**Background**

Tea shops and home hosts ask us for an engraved copper kettle in the Japanese style: a round body and an S-shaped spout. It boils water on a gas ring or charcoal brazier, then goes to the table, where the host pours with one hand, holding the handle with a folded cloth. One side carries a scene of chrysanthemums, grasses and a quail.

**Goals**

- Boil 1.4 litres without water spilling from the spout.
- Leave the opening free from above for filling by ladle; at least 85 mm wide, so that a hand can clean inside.
- Leave 55 mm of hand room inside the grip.
- If the handle moves, it stays where it is put, and moving it does not tip the empty kettle.
- The lid stays on by itself up to 70° of tilt.
- Ash stays out of the spout on the brazier, yet pouring needs no second hand.
- A 10 mm bottle brush passes the spout.

**Constraints**

- 2,000 a year, at a works cost of no more than €90.
- Packed ready to pour, it fits a space 220 × 180 × 290 mm. Empty mass is 1.2 kg at most.
- The handle and all that holds it carry 100 N, over three times the brim-full weight, without lasting bend.
- It stands on pan supports that leave a 70 mm opening, and stays upright on a 10° slope.
- Water and steam must not touch bare copper or brass; food-contact rule (EC) 1935/2004 applies.
- We are a general metalware works: presses, lathes, machining, sheet cutting, joining, casting, plating and colouring. Outside suppliers offer tube work, enamelling, wood turning, mouldings, springs and standard fasteners.

## Design

## What the full kettle weighs, and where it tips

Brim-full, the kettle holds about 2.1 litres and weighs 3.2 kg, or 31 N. The 100 N case puts 50 N on each end of an overhead handle.

The empty kettle sets the other limit. At about 1.1 kg on a 91 mm standing face, a sideways push at a grip 251 mm up tips it at 10.7 × 45.5 / 251 = 1.9 N, or 1.7 N without its lid. Any moving handle must give way below that.

## A handle that folds but does not flop

| Choice | Option | Result |
|---|---|---|
| Handle | at the side | body and spout take 195 mm; 55 mm of hand room makes 250, over the 220 allowed |
| | fixed overhead | blocks the ladle |
| | **folding bail, in line with the spout** | opening free; tipping the wrist tips the body |
| | folding bail, across the spout | body swings under the hand, so pouring needs a second hand |
| Bail's build | solid copper | about 265 g; needs 1.7 N at the grip to stay level; friction could raise that to 2.4 N, and the lidless kettle tips near 2 N |
| | plain 12 mm tube, ends flattened to 4 mm | ends spread to 16.6 mm, wider than the 12 mm lug heads |
| | **two pressed shells, hollow and tapered** | about 85 g; 10 mm eyes |
| Scene | cut by hand | 211 strokes at a minute each is 3.5 hours, more than the €90 can bear |
| | **milled** | one programme, no engraver's time |
| Body | 1.5 mm copper | adds 0.2 kg: 1.3 kg, over the limit |
| | 1.0 mm copper | saves 0.14 kg, but spinning leaves the shoulder too weak for 100 N |
| | **1.2 mm copper** | about 1.1 kg in all |

The level bail pulls with 0.85 N × 65 mm = 55 N mm. A curved spring washer between each eye and lug is pressed from 0.95 to 0.6 mm: 0.35 × 69 N/mm = 24 N. With friction of 0.35 to 0.5 and radii near 3 mm on both sides of the eye, two pivots hold 2 × 24 × 0.35 × 6 = 100 N mm, up to 145. At the grip, 102 mm from the axis, that is 1.0 to 1.4 N: enough to hold the bail and, from upright, less than tips the kettle. Raising it also lifts its weight: 30° from upright that takes up to (145 + 28) / 102 = 1.7 N, and the lidless kettle tips near 1.8 N. So each bail must be tried that way too, and its eyes ground thinner if the kettle tips.

The bail folds 122° each way, until it meets the body. If its ends gave no sideways support, 100 N would bend the 12 mm grip by 50 × 63.4 = 3,170 N mm; over 88 mm³ that is 36 MPa, against 60 to 70 MPa at yield for soft copper.

## One skin between water and flame

The body is spun from one disc, so no seam lies in the fire. It is 160 mm wide under the shoulder. The 96 mm neck takes a hand, and also the spout, which goes in this way.

The copper is phosphorus-deoxidised, since a torch can embrittle copper that holds oxygen. Tin lines the inside and the spout's bore. It also covers the flap and its hinge, the lugs, the pivot rivets, the knob stem's tail and the bail's ends, which steam reaches and where browning would rub off. Silver would survive a dry kettle, but not the cost aim.

## A spout that drains, brushes clean and covers itself

Strainer holes in the wall would stop the brush, so the spout's root is open, about 49 mm high. The belly rises all the way to the lip, so the spout drains back. With 1.4 litres the hot surface stands near 93 mm and the root's top at 106 mm, which leaves steam a way out. The lip, at 134.5 mm, is 7.5 mm below the neck's rim, so an overfilled kettle runs out at the spout first.

The spout is pushed out through an oval hole from inside. Its flange laps the wall by 3.5 mm and is silver-soldered, so the root holds even if the tin melts. A tongue on each side of the flange has its upper edge 90 mm up, where 1.4 litres of cold water stand. Both show through the open neck, and filling stops when they are just covered.

A loose cap would need a second hand. Instead a hinged flap lies on the slanted mouth by its weight. Its tail meets the spout's back at 76° of opening, 42° short of upright, so it falls shut once the kettle is level.

## A lid that stays on in the pour

A skirt reaches 12 mm into the neck with 0.8 mm of play on the diameter. The lid's centre of mass is about 8 mm above its 48 mm seat radius, so it topples at atan(48/8), about 80°. A taller dome would lower that angle. A 3 mm vent on the dome's steep side blows outward, away from the grip.

A brass stem holds the knob. Its shoulder stands on the lid, so the force that rolls its tail runs down the shank and spares the hollow knob.

## Pieces and processes at 2,000 a year

| Piece | Material | Process | What the process asks |
|---|---|---|---|
| Body | copper 1.2 mm, tinned inside | spun, milled, drilled | split mandrel, as the belly is wider than the neck; expanding core under the cutter |
| Spout halves | copper 0.8 mm, tinned inside | laser-cut, pressed, welded | parting in the middle plane, no undercut |
| Flap, hinge leaf | copper 0.8 mm, tinned all over | laser-cut, curled | bore radius of one thickness; gaps beside the knuckles |
| Lugs | copper 2 mm, tinned all over | laser-cut, formed, drilled | holes after bending |
| Bail shells | copper 1.0 mm, ends tinned | laser-cut, pressed, welded, ground | one die for both |
| Lid | copper 0.8 mm, tinned inside | spun, edge rolled at assembly | a lip long enough to roll |
| Lid skirt | copper 0.6 mm, tinned | spun | split mandrel for the curled rim |
| Knob cups | copper 0.6 mm | spun, rims ground | open shapes |
| Rosette | copper 0.6 mm | laser-cut, pressed | shallow crown |
| Pivot rivets, knob stem | brass C260, pivot rivets tinned all over, stem at its tail | turned | hollow tails that roll with little force |

Bought parts are four countersunk 2.5 mm copper rivets for the lugs, the 1.4 mm copper flap pin (tinned), two stainless spring washers and a tinned copper backing washer under the lid.

## Hot joints first, cold joints last

1. Weld the spout halves and grind the mouth. Pass the spout in through the neck and out through the wall, and silver-solder its flange.
2. Rivet the lugs and seal them with tin; tin-solder the hinge leaf.
3. Weld the bail, grind its eyes and drill them in line.
4. Silver-solder the knob's cups, then tin-solder the stem into them.
5. Tin the insides and the stem's tail, and the hinge and pivot parts all over, no thicker than 0.03 mm at the flap's pin, nor than 0.02 mm on the pivot rivets' tails and in their lug holes, which leaves 3.1 - 3 - 4 × 0.02 = 0.02 mm of play; then brown and wax the other outsides.
6. Roll the lid's edge over the skirt, and rivet on rosette and knob.
7. Pin the flap. Set the bail with its spring washers, roll the pivots' tails and try the fold.

## Check against the brief

| Target | Verdict |
|---|---|
| 1.4 litres without spilling | to be tested; surface about 13 mm below the root's top |
| Opening 85 mm, free from above | met: 96 mm |
| Hand room 55 mm | met: 65 mm above the stem's head |
| Handle stays, kettle does not tip | to be tested on each bail |
| Lid on to 70° | to be tested; about 80° by estimate |
| Ash kept out, one-hand pouring | to be tested |
| 10 mm brush | met: about 12 mm at the narrowest |
| €90 | not costed, so the works cost at 2,000 a year must be worked out before release; milled scene, tin lining and a shared bail die serve it |
| 220 × 180 × 290 mm | met: 195 × 160 × 257 |
| 1.2 kg | about 1.1 kg; to be weighed, as that leaves only 0.1 kg for tin, solder and thick sheet |
| 100 N | to be tested; bail 36 MPa, shoulder by the front lug about 45 MPa by estimate, in the 1.1 mm that it must keep |
| 70 mm supports, 10° slope | met: 91 mm face; over 20° even when empty; to tip at 10°, even a centre of mass 10 mm off the axis would have to be (45.5 - 10) / tan 10° = 201 mm up, above the knob |
| No bare copper or brass in water or steam | met inside while the tin is whole; to be tested outside, at the spout's hinge and the handle's pivots, where flap, leaf, pin, lugs, bail ends and pivot rivets are tinned all over; 0.03 mm of tin on pin and bore leaves 0.2 - 4 × 0.03 = 0.08 mm of play at the flap's pin, and folding trials must show that the tin lasts and the bail still holds, yet folds without tipping the kettle; (EC) 1935/2004 is not shown: migration from tin and solders must be tested |

These weak spots stay open, and the buyer has yet to answer on them:

- Soldering the spout softens the shoulder by the front lug, so the 100 N margin is small there. A full 1.0 mm would bear about 55 MPa, but a 1.0 mm disc thinned by 15 % in spinning 55 / 0.85² = 76 MPa, and yield. So the disc is 1.2 mm, for 0.14 kg more, and its shoulder must keep 1.1 mm in spinning: 55 / 1.1² = 45 MPa, to be proved on the thinnest shoulder spun; thinned by 30 %, it would bear 78 MPa and yield. A shoulder under 1.1 mm needs a backing plate inside, under the lug.
- Spinning can thin a steep wall by 15 to 30 %. Under a 0.25 mm cut that leaves 0.59 to 0.77 mm, so the first bodies must be measured.
- An eye 0.1 mm off thickness changes the spring force by 6.9 N, nearly 30 %. That is why eyes are ground, with room left for the tin, and every bail is tried.
- Tin melts at 232 °C, so the kettle must not boil dry. The buyer must say whether a warning will do, or silver is worth its cost.
- Filled to 1.6 litres on a strong flame, it lifts its lid and steams at the rim. The tongues at 1.4 litres, seen through the neck, warn against this; if the buyer wants more, the vent must grow.
- Beyond 80° of tilt the lid needs a finger.
- Grip and knob are bare metal and need the cloth.
- Lifted against its stop, the flap bends at its tail under about 4 N at the tip, by estimate: 4 × 19 / 3 × 4.9 = 124 N mm, over 0.48 mm³, is near 260 MPa. The tail must be made wider.

design.py (build123d, millimetres) builds the pieces and their assembly, and ends with product, the parts list, where each made piece names the folder of its shop programs. Its other words: bodies: what moves as one, the first standing still; joins: how the copies of a body hold; joints: a tree, each at 0 in the pose drawn; after: joints that move first; holds_by: the pair that keeps a setting, or hand, or load; loose: taken away before the rest moves; flexible: thin and springy; stops: copies that meet at the end of a range; order: each copy with the way it comes from, and how far; show: about six seconds of the product at work; set: formed after fitting; carries: the load of its use; yearly: how many are made in a year; spec: the ratings, loads, sizes and flows of such a product; turn: leaves its place by turning.

FILE: design.py
"""Engraved copper kettle with a folding bail, a loose lid and a flap on the spout."""
from functools import cache
from math import atan2, copysign, cos, degrees, pi, radians, sin, sqrt, tan

from build123d import *


# Body
BODY_T = 1.2
BELLY_R, BELLY_Z, WALL_ARC, WALL_TOP = 80, 84, 130, 118.5
STEP_R, STEP_Z, STEP_W, STEP_H = 64.5, 123, 3, 3
NECK_R, NECK_Z, RIM_Z = 49.2, 128.5, 142
RIM_BREAK = 0.25
BODY_FILLETS = [8, 9, 2, 3, 3]  # base, shoulder, under and over the step, neck
OUTLET_Z, OUTLET_H, OUTLET_W = 81, 53, 35

# Level cuts round neck and foot: the height of each row, and the cuts in a row
CUT_W, CUT_DEPTH, RIM_LINE_Z = 0.5, 0.25, 140.3
NECK_ROWS, NECK_CUTS = [131.5 + 1.2 * k for k in range(7)], 18  # evenly spaced
FOOT_ROWS, FOOT_CUTS = [8 + 2 * k for k in range(6)], 15  # evenly spaced
ROW_SHIFT = 0.4  # of a pitch, from row to row

# Engraving. A point is (way round the wall from the front, height), a stroke an arc through three points
GRAVER_D, GRAVE_START, GRAVE_DEPTH = 1, 0.08, 0.25
FLOWERS, PETALS = [(3.5, 99.5), (19, 72.5)], 14
PETAL = [((2.8, 0), (7, 0.2), (11.5, 0)), ((11.8, 0.55), (13.7, 1.3), (15, 2.7)), ((11.8, -0.55), (13.7, -1.3), (15, -2.7))]
HEART = [((1.6, -0.8), (1.9, 0), (1.6, 0.8))]
TUFT = [((-3, 0), (0.5, 0.2), (4, 0)), ((-2.5, 1.2), (0, 1.8), (2.5, 2)), ((-2.5, -1.2), (0, -1.6), (2.5, -2))]
TUFTS = [(-12.5, 110.5, 150), (19.5, 110.5, 30), (-17, 99, 170), (-12, 86, 205), (24.5, 96, 12), (-1, 79.5, 170), (-1, 69.5, 170),
         (3.5, 61, 190), (32, 87.5, 50), (38, 76, 45), (19, 54, 180), (30.5, 56.5, 50), (70, 64, 50), (69, 55, 50)]
LEAF = [((1, 0), (8, 0.3), (14, 0)), ((1, 1.3), (8, 4.2), (15.5, 0.7)), ((1, -1.3), (8, -3.7), (15.5, -0.7)),
        ((5, 1.4), (7.5, 1.9), (10.5, 2.8)), ((5, -0.9), (7.5, -1.3), (10.5, -2.3))]
LEAVES = [(34, 43.5, 178), (34, 37.5, 212), (38, 38, 268), (41, 40, 322), (41, 45, 358), (59, 35, 25), (15, 36, 160)]
EAR = [((0, 1.2), (2.5, 1.7), (5, 2.8)), ((0, -1.2), (2.5, -1.6), (5, -2.5))]
EARS = [(-9, 56.9, 161), (-13.5, 58.3, 162), (-18, 59.7, 163), (-22.5, 61, 164)]
GRASSES = [((-53, 97), (-42, 90.5), (-31, 85)), ((-30, 86), (-18, 78), (-6.5, 71.5)), ((-22, 71), (-7, 61), (8, 52)),
           ((-26, 62), (-8, 56.5), (12, 48.8)), ((-10, 46), (3, 47.5), (17, 46)), ((-37, 45), (-26, 42), (-16, 38)),
           ((9, 55), (13, 51), (18, 47.5)), ((58, 103), (47.5, 86), (42, 66)), ((78, 90), (64, 83), (54, 73)),
           ((100, 82), (88.5, 66), (79, 49)), ((-11, 35), (3, 27), (20, 22)), ((23.5, 56), (27, 51), (34, 46.5)),
           ((60, 72.3), (63, 73), (66.5, 73)), ((61.5, 44), (64.5, 48), (69, 50)), ((77, 46), (82, 47.3), (88, 47.5)),
           ((44.5, 27.5), (49.5, 26), (54, 23)), ((-14.5, 40), (-8.5, 42), (-2.5, 40.5)), ((26.5, 27), (26.9, 24.5), (26.8, 22))]
QUAIL = [((43, 57), (47, 66), (53.5, 71)), ((54.5, 71.3), (59.5, 70), (63, 66)), ((63.3, 65), (63.5, 56), (60, 47)),
         ((43, 54), (49, 61), (57, 63)), ((59, 62), (56.5, 54), (46, 51)), ((56.5, 68), (57.7, 68.2), (58.8, 67.5)),
         ((47, 54), (50, 57.5), (55, 60)), ((50, 53.5), (53, 55.3), (56, 57.5)),
         ((34.5, 63), (35.7, 56), (36, 49)), ((36.7, 64), (37.7, 57), (38, 50)), ((39, 65), (40, 58), (40, 51))]
THISTLE = [((71, 70), (68.5, 73.5), (68, 78)), ((72.5, 70), (71.3, 74), (71, 78.5)), ((74, 70), (74.5, 74), (74, 78.5)),
           ((75.5, 70), (77.3, 73.5), (77.5, 78)), ((74, 68.5), (75, 58), (75, 47))]

# Spout: the lines of its back and belly, from inside the body to beyond the mouth
SPOUT_T, SOLDER_GAP = 0.8, 0.05
MOUTH_X, MOUTH_Z, MOUTH_SLOPE, BACK_SLOPE = 99.5, 142.5, 28, 48
SPOUT_BACK = [(70, 107.5), (78, 107), (84.5, 111), (86.5, 120.5), (89, 129.5),
              *[(MOUTH_X + k * cos(radians(BACK_SLOPE)), MOUTH_Z + k * sin(radians(BACK_SLOPE))) for k in (-8, -4, 0, 8)]]
SPOUT_BELLY = [(68, 54.5), (81, 57), (95.5, 71.5), (102, 93), (102, 110), (102.5, 122.5), (107, 131), (114.5, 134.5), (121, 136)]
ROOT_W, TIP_W, ROOT_FILLET = 38, 14, 0.6
FLANGE_LAP = 3.5  # the spout goes in from inside, and its flange lies on the wall all round the outlet
FLANGE_H, FLANGE_W, FLANGE_X = OUTLET_H + 2 * FLANGE_LAP, OUTLET_W + 2 * FLANGE_LAP, BELLY_R - BODY_T / 2
FILL_Z, FILL_MARK_W, FILL_MARK_H = 90, 52, 2  # a tongue on each side of the flange: 1.4 litres reach its upper edge

# Flap and its hinge
FLAP_T, FLAP_L, FLAP_W = 0.8, 19, 14.5
PIN_D, CURL_BORE, CURL_ANGLE = 1.4, 1.6, 270
FLAP_KNUCKLE_W, LEAF_KNUCKLE_W, KNUCKLE_PLAY = 2.2, 2.2, 0.3
LEAF_L, LEAF_NOTCH, TAIL_L = 6.5, 3.8, 3  # a plain tail is the hinge's stop: it meets the spout's back before the flap is upright
LEAF_W = FLAP_W - 2 * (FLAP_KNUCKLE_W + KNUCKLE_PLAY)
TAIL_W = LEAF_W - 2 * (LEAF_KNUCKLE_W + KNUCKLE_PLAY)
CURL_R, FLAP_OPEN = CURL_BORE / 2 + FLAP_T, MOUTH_SLOPE + BACK_SLOPE
LEAF_KNUCKLES = [(side * (LEAF_W - LEAF_KNUCKLE_W) / 2, LEAF_KNUCKLE_W) for side in (1, -1)]
FLAP_KNUCKLES = [(side * (FLAP_W - FLAP_KNUCKLE_W) / 2, FLAP_KNUCKLE_W) for side in (1, -1)]

# Shoulder rivets, for pivots and knob: the shoulder sets the length, and only the hollow tail is rolled over
SHANK_D, TAIL_D, TAIL_BORE, BORE_DEPTH, ROLL_D, ROLL_H = 4, 3, 2, 2.4, 4.8, 0.6
FIXED_HOLE, SHANK_HOLE, PIVOT_HOLE = 3.1, 4.1, 4.2
PIVOT_HEAD, STEM_HEAD = (7, 2), (5.5, 1.8)  # across and high

# Lugs
PIVOT_Z, LUG_X = 149, 66
LUG_T, LUG_END_R, LUG_BEND_R, KNEE_Z, KNEE_R, HEEL_R = 2, 6, 2, 140, 20, 62.5
TAPER_L, FOOT_W, TOE_L, TOE_ANGLE, TOE_BEND_R, TOE_R = 20, 18, 3.3, 26, 5, 6  # the toe follows the shoulder round its corner
RIVET_D, RIVET_HOLE, RIVET_R, RIVET_PITCH = 2.5, 2.6, 68.5, 8
SINK_D, CLENCH_D, CLENCH_H = 5, 4.2, 1.2  # JIS B 1213 rivet with a 90 degree head, as set and dressed flush

# Bail: it is flattened to an eye at each end, and drains there
EYE_T, EYE_W, EYE_END, EYE_END_R, LEG_Z, GRIP_D = 4, 10, 4.5, 7, 156, 12
BAIL_T, SEAM_LAND = 1, 0.3
SPRING_D, SPRING_T, SPRING_H, SPRING_FREE = 10, 0.25, 0.6, 0.95  # curved washer, fitted and free: it presses with 24 N
LEG_X = LUG_X - SPRING_H - EYE_T / 2
BAIL_LINE = [(LEG_X, LEG_Z), (LEG_X, 178), (65, 203), (58, 228), (34, 245.5), (0, 251)]
BAIL_FOLD = 122

# Lid and knob
LID_T, LID_TOP, NOSE_R, BRIM_W, BRIM_SLOPE = 0.8, 160.5, 2.6, 9, 20
LID_DOME, LID_FILLETS = [(36.5, 158), (20, LID_TOP), (0, LID_TOP)], [7, 12, 100]
SKIRT_T, SKIRT_PLAY, SKIRT_DEPTH, SKIRT_LIP, SKIRT_FILLET = 0.6, 0.8, 12, 4, 1.2
LEAD_W, LEAD_H = 3, 6  # the cone that leads the skirt into the neck
SEAT_SLOPE, SEAT_W, HEM_W = 40, 4.2, 2.5
EDGE_CURL = 80  # the skirt's edge runs on past the widest point of the lid's nose, so the hem clamps it up against the nose
VENT_D, VENT_AT = 3, (40, 154.5)  # on the steep side of the dome, so that it blows away from the grip
KNOB_T, KNOB_R, KNOB_UPPER, KNOB_LOWER = 0.6, 9, 6, 9
ROSETTE_R, ROSETTE_H, LOBES, LOBE_R = 11, 2.5, 6, 4
BACKING_D, BACKING_BORE, BACKING_T = 9, 3.2, 0.8  # ISO 7093 M3
KNOB_Z = LID_TOP + ROSETTE_H + KNOB_LOWER

# Head, length of the shank and grip of the tail of each shoulder rivet
PIVOT_RIVET = (*PIVOT_HEAD, EYE_T + SPRING_H, LUG_T)
KNOB_STEM = (*STEM_HEAD, KNOB_Z + KNOB_UPPER - LID_TOP, LID_T + BACKING_T)


def wall_r(z):
    return BELLY_R - WALL_ARC + sqrt(WALL_ARC**2 - (z - BELLY_Z) ** 2)


# Places that follow from the sizes
SHOULDER = (Vector(wall_r(WALL_TOP), WALL_TOP) - Vector(STEP_R, STEP_Z)).normalized()
HEEL = Vector(STEP_R, STEP_Z) + SHOULDER * (HEEL_R - STEP_R) / SHOULDER.X
FOOT = Pos(HEEL.X, 0, HEEL.Y) * Rot(0, -degrees(atan2(SHOULDER.Y, SHOULDER.X)), 0) * Pos((RIVET_R - HEEL_R) / SHOULDER.X, 0, 0)
FOOT_UP = Plane(FOOT).z_dir
RIVETS = [FOOT * Pos(0, side * RIVET_PITCH / 2, 0) for side in (1, -1)]
PIVOT = Pos(LUG_X, 0, PIVOT_Z) * Rot(0, -90, 0)  # on the lug's inner face, looking inward
FLANGE_TOP = Vector(wall_r(OUTLET_Z + FLANGE_H / 2) - BODY_T, 0, OUTLET_Z + FLANGE_H / 2)
SIDES = [Location(), Rot(0, 0, 180)]
MOUTH = Plane((MOUTH_X, 0, MOUTH_Z)).rotated((0, MOUTH_SLOPE, 0))
HINGE = MOUTH.location * Pos(-CURL_R * tan(radians(FLAP_OPEN / 2)), 0, CURL_R)
SEAT, UP_SEAT = Vector(NECK_R - BODY_T + RIM_BREAK, RIM_Z), Vector(1, 0).rotate(Axis.Z, SEAT_SLOPE)  # the skirt's cone rests on the neck's inner edge
SKIRT_FOOT = SEAT - (RIM_BREAK + SKIRT_PLAY / 2 + LEAD_W, SKIRT_DEPTH)
HEM = SEAT + UP_SEAT * SEAT_W + UP_SEAT.rotate(Axis.Z, -90) * LID_T


def sheet_section(line, t, side=Side.LEFT):
    """The section of a sheet that lies on one side of the line."""
    return Face(Wire(line.edges()).offset_2d(t, side=side))


def round_shell(line, t, side=Side.LEFT, hole=0):
    section = sheet_section(line, t, side)
    with BuildPart() as shell:
        with BuildSketch(Plane.YZ):
            add(section)
        revolve()
        if hole:
            with Locations((0, 0, section.center().Y)):
                Hole(hole / 2)
    return shell.part


def body_line():
    """The outside of the body, from the middle of the base to the rim."""
    corners = [(wall_r(0), 0), (wall_r(WALL_TOP), WALL_TOP), (STEP_R, STEP_Z), (STEP_R - STEP_W, STEP_Z + STEP_H), (NECK_R, NECK_Z)]
    with BuildLine() as line:
        Line((0, 0), corners[0])
        RadiusArc(corners[0], corners[1], -WALL_ARC)
        Polyline(*corners[1:], (NECK_R, RIM_Z))
        for corner, radius in zip(corners, BODY_FILLETS):
            fillet(line.vertices().sort_by_distance(corner)[0], radius)
    return line.line


def level_cuts(rows, count, radius):
    """Each row of cuts is a polygon that grazes the wall: its height, sides, inner radius and turn."""
    return [(z, count, radius(z + CUT_W / 2) - CUT_DEPTH, 360 / count * (k * ROW_SHIFT % 1)) for k, z in enumerate(rows)]


NECK_TEXTURE = level_cuts(NECK_ROWS, NECK_CUTS, lambda z: NECK_R)
FOOT_TEXTURE = level_cuts(FOOT_ROWS, FOOT_CUTS, wall_r)


def repeated(motif, places):
    """The strokes of a motif at each place: (way round, height, turn)."""
    return [[tuple(Vector(s, z) + Vector(p).rotate(Axis.Z, turn))[:2] for p in stroke] for s, z, turn in places for stroke in motif]


def engraving_groups():
    petals, hearts = ([(s, z, 360 * k / count) for s, z in FLOWERS for k in range(count)] for count in (PETALS, 4))
    return {"chrysanthemums": repeated(PETAL, petals) + repeated(HEART, hearts), "leaves": repeated(TUFT, TUFTS) + repeated(LEAF, LEAVES),
            "grasses": GRASSES + repeated(EAR, EARS), "quail": QUAIL, "thistle": THISTLE}


def graver_path(stroke):
    """The way of the ball's centre. A stroke is deepest midway."""
    points = []
    for (s, z), depth in zip(stroke, (GRAVE_START, GRAVE_DEPTH, GRAVE_START)):
        normal = Vector(0, -(wall_r(z) + WALL_ARC - BELLY_R), z - BELLY_Z) / WALL_ARC
        points.append((Vector(0, -wall_r(z), z) + normal * (GRAVER_D / 2 - depth)).rotate(Axis.Z, degrees(s / wall_r(z))))
    return Edge.make_three_point_arc(*points)


def groove(stroke):
    path = graver_path(stroke)
    spine = Edge.make_spline([path @ (k / 4) for k in range(5)], [path % 0, path % 1])
    start = Plane(path @ 0, x_dir=path @ 0 - Vector(0, 0, BELLY_Z), z_dir=path % 0)
    return Solid.sweep(Face(Wire.make_circle(GRAVER_D / 2, start)), spine)


def make_body():
    outside = body_line()
    with BuildPart() as body:
        with BuildSketch(Plane.YZ):
            with BuildLine():
                add(outside)
                Polyline((NECK_R, RIM_Z), (0, RIM_Z), (0, 0))
            make_face()
        revolve()
        offset(amount=-BODY_T, openings=body.faces().sort_by(Axis.Z)[-1])
        chamfer(body.edges().group_by(Axis.Z)[-1], RIM_BREAK)
        with BuildSketch(Plane.YZ):
            with Locations((0, OUTLET_Z)):
                Ellipse(OUTLET_W / 2, OUTLET_H / 2)
        extrude(amount=2 * BELLY_R, mode=Mode.SUBTRACT)
        with Locations(*[side * rivet for side in SIDES for rivet in RIVETS]):
            Hole(RIVET_HOLE / 2, 3)
        with BuildSketch(Plane.XY.offset(RIM_LINE_Z)):
            Circle(BELLY_R)
            Circle(NECK_R - CUT_DEPTH, mode=Mode.SUBTRACT)
        for z, sides, floor, turn in NECK_TEXTURE + FOOT_TEXTURE:
            with BuildSketch(Plane.XY.offset(z)):
                Circle(BELLY_R)
                RegularPolygon(floor, sides, major_radius=False, rotation=turn, mode=Mode.SUBTRACT)
        extrude(amount=CUT_W / 2, both=True, mode=Mode.SUBTRACT)
        add([groove(stroke) for group in engraving_groups().values() for stroke in group], mode=Mode.SUBTRACT)
    return body.part


def arch(points):
    """A section of a pressed half, through the points and on past the seam."""
    out = Vector(0, ((points[1] - points[0]).length + (points[-1] - points[-2]).length) / 2)
    points = [points[0] + out, *points, points[-1] + out]
    curve = Edge.make_spline(points, [-out, out], parameters=list(range(len(points))), scale=False)
    return Wire([curve, Edge.make_line(points[-1], points[0])])


def spout_sections(inset):
    """Oval at the root; toward the mouth the spout narrows and its back flattens, to seat the hinge leaf."""
    lines = [Edge.make_spline([Vector(x, 0, z) for x, z in points]) for points in (SPOUT_BACK, SPOUT_BELLY)]
    for f in (k / 30 for k in range(31)):
        back, belly = (line @ f + (line % f).rotate(Axis.Y, turn) * inset for line, turn in zip(lines, (90, -90)))
        half = (TIP_W + (ROOT_W - TIP_W) * (1 - f) ** 2) / 2 - inset
        points = []
        for t in (k * pi / 12 for k in range(1, 12)):
            power = 1 - 0.62 * sin(f * pi / 2) ** 2 * (t < pi / 2)
            points.append((back + belly + (back - belly) * copysign(abs(cos(t)) ** power, cos(t))) / 2 - Vector(0, half * sin(t) ** power))
        yield arch([back, *points, belly])


def spout_form(inset):
    """The front half of the solid spout, blended into the inside of the wall, less inset."""
    with BuildPart() as form:
        with BuildSketch(Plane.YZ):
            with Locations((BELLY_R - WALL_ARC, BELLY_Z)):
                Circle(WALL_ARC - BODY_T - SOLDER_GAP - inset)
            Rectangle(2 * BELLY_R, 2 * BELLY_Z, align=Align.MIN, mode=Mode.INTERSECT)
        revolve(axis=-Axis.Z, revolution_arc=170)
        add(Solid.make_loft(list(spout_sections(inset))))
        split(bisect_by=Plane.XZ.offset(-SPOUT_T))
        fillet(form.edges().sort_by_distance((BELLY_R, -FLANGE_W / 2, OUTLET_Z))[0], ROOT_FILLET + inset)
    return form.part


@cache
def make_spout_front():
    outside, inside = spout_form(0), spout_form(SPOUT_T)
    with BuildPart() as half:
        add(outside)
        with BuildSketch(Plane.YZ.offset(FLANGE_X)):
            with Locations((0, OUTLET_Z)):
                Circle(2 * BELLY_R)
                Ellipse(FLANGE_W / 2, FLANGE_H / 2, mode=Mode.SUBTRACT)
            with Locations((0, FILL_Z)):
                Rectangle(FILL_MARK_W, FILL_MARK_H, align=(Align.CENTER, Align.MAX), mode=Mode.SUBTRACT)
        extrude(amount=-2 * BELLY_R, mode=Mode.SUBTRACT)
        split(bisect_by=Plane.XZ)
        split(bisect_by=MOUTH, keep=Keep.BOTTOM)
        add(inside, mode=Mode.SUBTRACT)
    return half.part


def make_spout_back():
    return mirror(make_spout_front(), Plane.XZ)


def fingers(knuckles, start, end):
    with BuildSketch() as sketch:
        for y, width in knuckles:
            with Locations(((start + end) / 2, y)):
                Rectangle(end - start, width)
    return sketch.sketch


def flap_outline(curl=0):
    """The flap's plate, with so much of its knuckles unrolled."""
    heel, cheek = CURL_R + KNUCKLE_PLAY, FLAP_L - 7
    with BuildSketch() as outline:
        Polygon((heel, -FLAP_W / 2), (cheek, -FLAP_W / 2), (FLAP_L + 2, 0), (cheek, FLAP_W / 2), (heel, FLAP_W / 2), align=None)
        for radius, group in ((12, 1), (4, -1)):
            fillet(outline.vertices().group_by(Axis.X)[group], radius)
        add(fingers(FLAP_KNUCKLES, -curl, heel))
        add(fingers([(0, TAIL_W)], -TAIL_L, heel))
    return outline.sketch


def leaf_outline(curl=0):
    with BuildSketch() as outline:
        add(fingers([(0, LEAF_W)], LEAF_NOTCH, LEAF_L))
        fillet(outline.vertices().group_by(Axis.X)[-1], 2.5)
        add(fingers(LEAF_KNUCKLES, -curl, LEAF_NOTCH))
    return outline.sketch


def hinge_plate(outline, knuckles):
    """A plate under the pin, which is the Y axis, with curls that rise behind it."""
    with BuildPart() as plate:
        with BuildSketch(Plane.XY.offset(-CURL_R)):
            add(outline)
        extrude(amount=FLAP_T)
        with BuildSketch(Plane.YZ):
            for y, width in knuckles:
                with Locations((y, FLAP_T / 2 - CURL_R)):
                    Rectangle(width, FLAP_T)
        revolve(axis=Axis.Y, revolution_arc=CURL_ANGLE)
    return plate.part


def make_flap():
    return hinge_plate(flap_outline(), FLAP_KNUCKLES)


def make_hinge_leaf():
    return hinge_plate(leaf_outline(), LEAF_KNUCKLES)


def lug_line():
    """The face of the lug toward bail and shoulder, from the top to the toe. Foot and toe both touch the shoulder's round corner."""
    corner = body_line().edges().sort_by_distance((wall_r(WALL_TOP), WALL_TOP))[0]
    ball = Vector(corner.vertices().sort_by(Axis.X)[0]) + SHOULDER * corner.radius * tan(radians(TOE_ANGLE / 2))
    return FilletPolyline((LUG_X, PIVOT_Z + LUG_END_R), (LUG_X, KNEE_Z), HEEL, ball, ball + SHOULDER.rotate(Axis.Z, -TOE_ANGLE) * TOE_L,
                          radius=[KNEE_R, LUG_BEND_R + LUG_T, TOE_BEND_R])


def lug_outline(toe):
    """Round about the pivot, and widening toward the heel; toe is measured from the pivot."""
    with BuildSketch() as outline:
        Circle(LUG_END_R)
        Polygon((0, -LUG_END_R), (TAPER_L, -FOOT_W / 2), (toe, -FOOT_W / 2), (toe, FOOT_W / 2), (TAPER_L, FOOT_W / 2), (0, LUG_END_R), align=None)
    return outline.sketch

def make_lug():
    section, outline = sheet_section(lug_line(), LUG_T), lug_outline(PIVOT_Z)
    with BuildPart() as lug:
        with BuildSketch(Plane.XZ):
            add(section)
        extrude(amount=FOOT_W / 2, both=True)
        fillet(lug.edges().filter_by(lambda e: abs(e.length - LUG_T) < 0.01).group_by(Axis.Z)[0], TOE_R)
        with BuildSketch(PIVOT * Rot(0, 0, 180)):
            add(outline)
        extrude(amount=FOOT_W, both=True, mode=Mode.INTERSECT)
        with Locations(PIVOT):
            Hole(FIXED_HOLE / 2, 2 * LUG_T)
        with Locations(*[rivet * Pos(0, 0, LUG_T) for rivet in RIVETS]):
            CounterSinkHole(RIVET_HOLE / 2, SINK_D / 2, LUG_T, 90)
    return lug.part


def bail_form(inset, eye_t=EYE_T):
    """The front half of the solid bail, less inset, and on past its seam and ends: round at the grip, flat at the eyes."""
    points = [Vector(x, 0, z) for x, z in BAIL_LINE] + [Vector(-x, 0, z) for x, z in BAIL_LINE[-2::-1]]
    path = Edge.make_spline(points, [Vector(0, 0, 1), Vector(0, 0, -1)], scale=False)
    sections = []
    for u in (k / 32 for k in range(33)):
        flat = (2 * u - 1) ** 4
        r, flank = (GRIP_D + (eye_t - GRIP_D) * flat) / 2 - inset, SEAM_LAND + ((EYE_W - eye_t) / 2 - SEAM_LAND) * flat**2
        across, middle, back = (path % u).rotate(Axis.Y, 90) * r, path @ u - Vector(0, flank), Vector(0, flank + 2 * BAIL_T)
        nose = Edge.make_three_point_arc(middle + across, middle - Vector(0, r), middle - across)
        sections.append(Wire([nose, *Wire.make_polygon([nose @ 1, nose @ 1 + back, nose @ 0 + back, nose @ 0], close=False).edges()]))
    eyes = [Solid.extrude(Face(sections[k]), (0, 0, PIVOT_Z - 2 * EYE_END - LEG_Z)) for k in (0, -1)]
    return Solid.make_loft(sections).fuse(*eyes)

def make_bail_shell():
    with BuildPart() as shell:
        add(bail_form(0))
        split(bisect_by=Plane.XZ)
        with BuildSketch(Plane.YZ):
            with Locations((0, PIVOT_Z - EYE_END)):
                SlotOverall(2 * PIVOT_Z, 2 * EYE_END_R, rotation=90, align=(Align.MIN, Align.CENTER))
        extrude(amount=2 * LUG_X, both=True, mode=Mode.INTERSECT)
        add(bail_form(BAIL_T), mode=Mode.SUBTRACT)
        with Locations(PIVOT):
            Hole(PIVOT_HOLE / 2, 3 * LUG_X)
    return shell.part


def lid_line(rolled=True):
    """The outside of the lid, from its edge to the middle. The edge is rolled under the skirt; before that it points down."""
    with BuildLine() as line:
        Line(HEM - UP_SEAT * HEM_W, HEM)
        under = JernArc(HEM, UP_SEAT, NOSE_R, 90 - SEAT_SLOPE)
        if not rolled:
            Line(under @ 1 - Vector(0, HEM_W + 0.8 * under.length), under @ 1, mode=Mode.REPLACE)
        over = JernArc(under @ 1, under % 1, NOSE_R, 90 - BRIM_SLOPE)
        FilletPolyline(over @ 1, over @ 1 + (over % 1) * BRIM_W, *LID_DOME, radius=LID_FILLETS)
    return line.line


def vent_plane():
    slope = lid_line().edges().sort_by_distance(VENT_AT)[0]
    return Plane(Plane.YZ.from_local_coords(slope @ 0.5), z_dir=(0, (slope % 0.5).Y, -(slope % 0.5).X))


def make_lid(rolled=True):
    shell, vent = round_shell(lid_line(rolled), LID_T, hole=FIXED_HOLE), vent_plane()
    with BuildPart() as lid:
        add(shell)
        with Locations(vent):
            Hole(VENT_D / 2, 3)
    return lid.part


def skirt_line():
    """The outside of the skirt, from the lip at its foot to the edge that lies in the lid's nose."""
    lead = SKIRT_FOOT + (LEAD_W, LEAD_H)
    knee, edge = SEAT - UP_SEAT * (SEAT.X - lead.X) / UP_SEAT.X, SEAT + UP_SEAT * SEAT_W
    with BuildLine() as line:
        FilletPolyline(SKIRT_FOOT - (SKIRT_LIP, 0), SKIRT_FOOT, lead, knee, edge, radius=[SKIRT_FILLET + SKIRT_T] * 2 + [SKIRT_FILLET])
        JernArc(edge, UP_SEAT, NOSE_R - LID_T, EDGE_CURL)
    return line.line


def make_lid_skirt():
    return round_shell(skirt_line(), SKIRT_T)


def knob_top_line():
    return FilletPolyline((0, -KNOB_UPPER), (KNOB_R, -KNOB_UPPER), (KNOB_R, 0), radius=5.5)


def knob_bottom_line():
    return FilletPolyline((0, -KNOB_LOWER), (4, -KNOB_LOWER), (KNOB_R, -KNOB_LOWER / 2), (KNOB_R, 0), radius=[3, 8])


def make_knob_top():
    return round_shell(knob_top_line(), KNOB_T, hole=SHANK_HOLE)


def make_knob_bottom():
    return round_shell(knob_bottom_line(), KNOB_T, hole=SHANK_HOLE)


def rosette_line():
    return FilletPolyline((0, ROSETTE_H), (3.5, ROSETTE_H), (6.5, 1.2), (ROSETTE_R + 1, 0.45), radius=[2, 3])


def make_rosette():
    crown = round_shell(rosette_line(), KNOB_T, Side.RIGHT, SHANK_HOLE)
    with BuildPart() as rosette:
        with BuildSketch() as outline:
            Circle(ROSETTE_R - LOBE_R)
            with PolarLocations(ROSETTE_R - LOBE_R, LOBES):
                Circle(LOBE_R)
            fillet(outline.vertices(), KNOB_T)
        extrude(amount=2 * ROSETTE_H, both=True)
        add(crown, mode=Mode.INTERSECT)
    return rosette.part


def make_rivet(d, grip):
    """A DIN 660 round-head rivet as set, from z = 0 down to -grip."""
    head_r, head_h, dome = 0.875 * d, 0.6 * d, 0.94 * d
    with BuildPart() as rivet:
        with BuildSketch(Plane.XZ):
            with BuildLine():
                RadiusArc((0, head_h), (head_r, 0), dome)
                Polyline((head_r, 0), (d / 2, 0), (d / 2, -grip), (head_r, -grip))
                RadiusArc((head_r, -grip), (0, -grip - head_h), dome)
                Line((0, -grip - head_h), (0, head_h))
            make_face()
        revolve()
    return rivet.part


def tail_length(grip):
    """The tail of a shoulder rivet as turned: what stands out has the volume of the roll."""
    return grip + round(0.95 * ROLL_H * (ROLL_D**2 - TAIL_BORE**2) / (TAIL_D**2 - TAIL_BORE**2), 1)


def make_shoulder_rivet(head_d, head_h, shank, grip, rolled=True):
    """The shoulder is at z = 0, the head above it and the tail below."""
    tip, rim = -tail_length(grip), shank + head_h / 3
    floor, end = tip + BORE_DEPTH, -grip - ROLL_H if rolled else tip
    tail = [(TAIL_D / 2, -grip), (ROLL_D / 2, -grip), (ROLL_D / 2, end)] if rolled else [(TAIL_D / 2, end)]
    with BuildPart() as rivet:
        with BuildSketch(Plane.XZ) as section:
            with BuildLine():
                TangentArc((0, shank + head_h), (head_d / 2, rim), tangent=(1, 0))
                Polyline((head_d / 2, rim), (head_d / 2, shank), (SHANK_D / 2, shank), (SHANK_D / 2, 0), (TAIL_D / 2, 0), *tail,
                         (TAIL_BORE / 2, end), (TAIL_BORE / 2, floor), (0, floor + 0.3 * TAIL_BORE), (0, shank + head_h))
            make_face()
            if rolled:
                fillet(section.vertices().group_by(Axis.Y)[0], 0.7 * ROLL_H)
        revolve()
    return rivet.part


def make_pivot_rivet(rolled=True):
    return make_shoulder_rivet(*PIVOT_RIVET, rolled)


def make_knob_stem(rolled=True):
    return make_shoulder_rivet(*KNOB_STEM, rolled)


def make_lug_rivet():
    """Flush in the lug's foot, and clenched inside the body, whose shoulder falls away a little to each side."""
    r, head, wall = RIVET_D / 2, SINK_D / 2, -BODY_T - SOLDER_GAP
    with BuildPart() as rivet:
        with BuildSketch(Plane.XZ):
            Polygon((0, LUG_T), (0, wall - CLENCH_H), (CLENCH_D / 2 - 0.4, wall - CLENCH_H), (CLENCH_D / 2, wall), (r, wall),
                    (r, LUG_T - head + r), (head, LUG_T), align=None)
        revolve()
    return rivet.part


def make_wave_washer():
    """One wave, at its free height: the tips stand on z = 0, and the eye presses the crown down to SPRING_H."""
    rise = SPRING_FREE - SPRING_T
    radius = (SPRING_D**2 / 4 + rise**2) / (2 * rise)
    with BuildPart() as washer:
        with BuildSketch(Plane.XZ):
            with Locations((0, rise - radius)):
                Circle(radius + SPRING_T)
                Circle(radius, mode=Mode.SUBTRACT)
        extrude(amount=SPRING_D, both=True)
        Cylinder(SPRING_D / 2, SPRING_D, mode=Mode.INTERSECT)
        Hole(PIVOT_HOLE / 2)
    return washer.part


def make_backing_washer():
    with BuildPart() as washer:
        Cylinder(BACKING_D / 2, BACKING_T, align=(Align.CENTER, Align.CENTER, Align.MIN))
        Hole(BACKING_BORE / 2)
    return washer.part


if __name__ == "__main__":
    lug, lug_rivet, shell, pivot_rivet, washer = make_lug(), make_lug_rivet(), make_bail_shell(), make_pivot_rivet(), make_wave_washer()
    assembly = Compound(children=[
        Location() * make_body(),  # Body-1
        Location() * make_spout_front(),  # Spout front-1
        Location() * make_spout_back(),  # Spout back-1
        HINGE * Rot(0, -FLAP_OPEN, 0) * Rot(0, 0, 180) * make_hinge_leaf(),  # Hinge leaf-1
        HINGE * make_flap(),  # Flap-1
        HINGE * Rot(90, 0, 0) * Pos(0, 0, FLAP_W / 2) * make_rivet(PIN_D, FLAP_W),  # Flap pin-1
        *[side * lug for side in SIDES],  # Lug
        *[side * rivet * lug_rivet for side in SIDES for rivet in RIVETS],  # Lug rivet
        *[side * shell for side in SIDES],  # Bail shell
        *[side * PIVOT * washer for side in SIDES],  # Wave washer
        *[side * PIVOT * pivot_rivet for side in SIDES],  # Pivot rivet
        Location() * make_lid(),  # Lid-1
        Location() * make_lid_skirt(),  # Lid skirt-1
        Pos(0, 0, LID_TOP) * make_rosette(),  # Rosette-1
        Pos(0, 0, KNOB_Z) * make_knob_bottom(),  # Knob bottom-1
        Pos(0, 0, KNOB_Z) * Rot(180, 0, 0) * make_knob_top(),  # Knob top-1
        Pos(0, 0, LID_TOP - LID_T - BACKING_T) * make_backing_washer(),  # Backing washer-1
        Pos(0, 0, LID_TOP) * make_knob_stem(),  # Knob stem-1
    ])

BROWN = "#6b3d20 copper"
MADE = ["Body", "Spout front", "Spout back", "Hinge leaf", "Flap", "Lug", "Bail shell", "Pivot rivet", "Lid", "Lid skirt", "Rosette",
        "Knob bottom", "Knob top", "Knob stem"]
# Tin covers all that water or steam reaches: also the spout's bore, the bail's ends and the stem's tail
LINED, SET_BRASS = {"inside": "tin"}, {"material": "brass C260", "finish": "#6b3d20 brass", "set": True}
SPECIAL = {"Body": LINED, "Lid": {**LINED, "set": True}, **{name: {"finish": "tin"} for name in ("Lid skirt", "Hinge leaf", "Flap", "Lug")},
           "Pivot rivet": {**SET_BRASS, "finish": "tin"}, "Knob stem": SET_BRASS}
UP, DOWN, FRONT = [0, 0, 1], [0, 0, -1], [0, -1, 0]
product = {
    "name": "Engraved copper kettle",
    "yearly": 2000,
    "pieces": {  # the sheet is phosphorus-deoxidised copper C12200
        **{name: {"folder": name.lower().replace(" ", "_"), "material": "copper", "finish": BROWN, **SPECIAL.get(name, {})} for name in MADE},
        "Flap pin": {"bought": f"RIVET {PIN_D}x{FLAP_W}", "material": "copper", "finish": "tin"},  # wire with both ends spread
        "Lug rivet": {"bought": f"countersunk copper rivet JIS B 1213 {RIVET_D} x 6", "material": "copper", "finish": "tin", "grams": 0.4, "set": True},
        "Wave washer": {"bought": f"curved spring washer {PIVOT_HOLE} x {SPRING_D} x {SPRING_T}, free height {SPRING_FREE}, 24 N at {SPRING_H}",
                        "material": "stainless spring steel 301", "finish": "stainless steel", "grams": 0.13, "flexible": True},
        "Backing washer": {"bought": "large washer ISO7093 M3, 9 x 0.8, tinned copper", "material": "copper", "finish": "tin", "grams": 0.4},
    },
    "bodies": {
        "kettle": ["Body-1"],
        "bail": ["Bail shell-1", "Bail shell-2"],
        "lid": ["Lid-1", "Lid skirt-1", "Rosette-1", "Knob bottom-1", "Knob top-1", "Backing washer-1", "Knob stem-1"],
        "flap": ["Flap-1", "Flap pin-1"],
    },
    "joins": [
        # TIG seams, dressed flush; the bail's eyes are then ground to their thickness and drilled
        ["Spout front-1", "Spout back-1", "weld"], ["Bail shell-1", "Bail shell-2", "weld"],
        # silver solder, by torch
        *[[half, "Body-1", "solder"] for half in ("Spout front-1", "Spout back-1")], ["Knob top-1", "Knob bottom-1", "solder"],
        # pure tin, which leaves leaf, lugs and stem hard: it holds the leaf, and seals the riveted lugs and the hollow knob
        *[["Hinge leaf-1", half, "solder"] for half in ("Spout front-1", "Spout back-1")],
        *[[f"Lug-{i}", "Body-1", "solder"] for i in (1, 2)],
        *[["Knob stem-1", cup, "solder"] for cup in ("Knob top-1", "Knob bottom-1")],
        # set cold
        *[[f"Lug rivet-{i}", "Body-1", "stake"] for i in (1, 2, 3, 4)],
        *[[f"Pivot rivet-{i}", f"Lug-{i}", "stake"] for i in (1, 2)],
        *[["Knob stem-1", under, "stake"] for under in ("Lid-1", "Backing washer-1")],
        ["Lid-1", "Lid skirt-1", "crimp"],
    ],
    "joints": [
        {"name": "bail", "type": "hinge", "on": "kettle", "moves": "bail", "at": [0, 0, PIVOT_Z], "axis": [1, 0, 0],
         "range": [-BAIL_FOLD, BAIL_FOLD], "holds_by": ["Wave washer-1", "Bail shell-1"]},  # at both pivots: it folds at 1.0 to 1.4 N on the grip
        {"name": "lid", "type": "slide", "on": "kettle", "moves": "lid", "at": [0, 0, RIM_Z], "axis": UP, "range": [0, 50],
         "loose": True, "after": {"bail": -100}},  # straight up; under the raised bail it also goes out sideways
        {"name": "flap", "type": "hinge", "on": "kettle", "moves": "flap", "at": HINGE.position, "axis": FRONT,
         "range": [0, FLAP_OPEN], "holds_by": "load"},  # the stream opens it, its weight shuts it
    ],
    "stops": [
        {"joint": "bail", "at": BAIL_FOLD, "between": ["Bail shell-1", "Body-1"]},
        {"joint": "bail", "at": -BAIL_FOLD, "between": ["Bail shell-2", "Body-1"]},
        {"joint": "flap", "at": 0, "between": ["Flap-1", "Spout front-1"]},
        {"joint": "flap", "at": FLAP_OPEN, "between": ["Flap-1", "Spout front-1"]},
    ],
    "order": [
        {"put": ["Body-1"]},
        # the spout's mouth is ground once its seam is welded, and before the leaf is on
        {"group": "spout", "steps": [{"put": ["Spout back-1"]}, {"put": ["Spout front-1"], "from": FRONT, "travel": 30}]},
        {"put": ["@spout"], "turn": {"at": FLANGE_TOP, "axis": [0, 1, 0], "angle": 60}, "path": [[-69, 0, -20], [0, 0, 120]]},  # through the neck, tip first through the outlet
        {"put": ["Lug-1", "Lug-2"], "from": UP, "travel": 30},
        {"put": ["Lug rivet-1", "Lug rivet-2"], "from": FOOT_UP, "travel": 20},
        {"put": ["Lug rivet-3", "Lug rivet-4"], "from": FOOT_UP.rotate(Axis.Z, 180), "travel": 20},
        {"put": ["Hinge leaf-1"], "from": [-1, 0, 1], "travel": 20},  # held by a gauge that lies on the mouth
        # the kettle is tinned and browned here; the other pieces are finished before they are riveted
        {"put": ["Flap-1"], "from": MOUTH.z_dir, "travel": 20},
        {"put": ["Flap pin-1"], "from": FRONT, "travel": 20},
        {"group": "bail", "steps": [{"put": ["Bail shell-2"]}, {"put": ["Bail shell-1"], "from": FRONT, "travel": 20}]},
        {"put": ["@bail"], "from": UP, "travel": 30},
        {"put": ["Wave washer-1", "Wave washer-2"], "from": FRONT, "travel": 15},
        *[{"put": [f"Pivot rivet-{i}"], "from": [way, 0, 0], "travel": 15} for i, way in ((1, -1), (2, 1))],
        {"group": "lid", "steps": [
            {"put": ["Lid skirt-1"]}, {"put": ["Lid-1"], "from": UP, "travel": 20}, {"put": ["Rosette-1"], "from": UP, "travel": 20},
            {"put": ["Backing washer-1"], "from": DOWN, "travel": 40},
            {"group": "knob", "steps": [{"put": ["Knob bottom-1"]}, {"put": ["Knob top-1"], "from": UP, "travel": 20},
                                        {"put": ["Knob stem-1"], "from": UP, "travel": 30}]},
            {"put": ["@knob"], "from": UP, "travel": 20}]},
        {"put": ["@lid"], "path": [[0, 0, 25], [0, -150, 0]]},
    ],
    "carries": [{"on": ["Body-1"], "newtons": 20}],
    "spec": {"size": [195, 160, 257], "grams": 1100, "use": "wet", "celsius": [0, 100],
             "loads": [{"on": "Bail shell-1", "newtons": 100, "way": UP, "at": [0, -GRIP_D / 2, BAIL_LINE[-1][1]]}],
             "flows": [{"of": "water", "bar": 0, "in": [0, 0, BELLY_Z], "out": [103, 0, 136], "bore": 8}]},
    "show": [
        {"move": {"bail": -100}, "seconds": 1.2}, {"move": {"lid": 50}, "seconds": 1}, {"move": {"lid": 0}, "seconds": 1},
        {"move": {"bail": 0}, "seconds": 1.2}, {"move": {"flap": 70}, "seconds": 0.8}, {"move": {"flap": 0}, "seconds": 0.8},
    ],
}
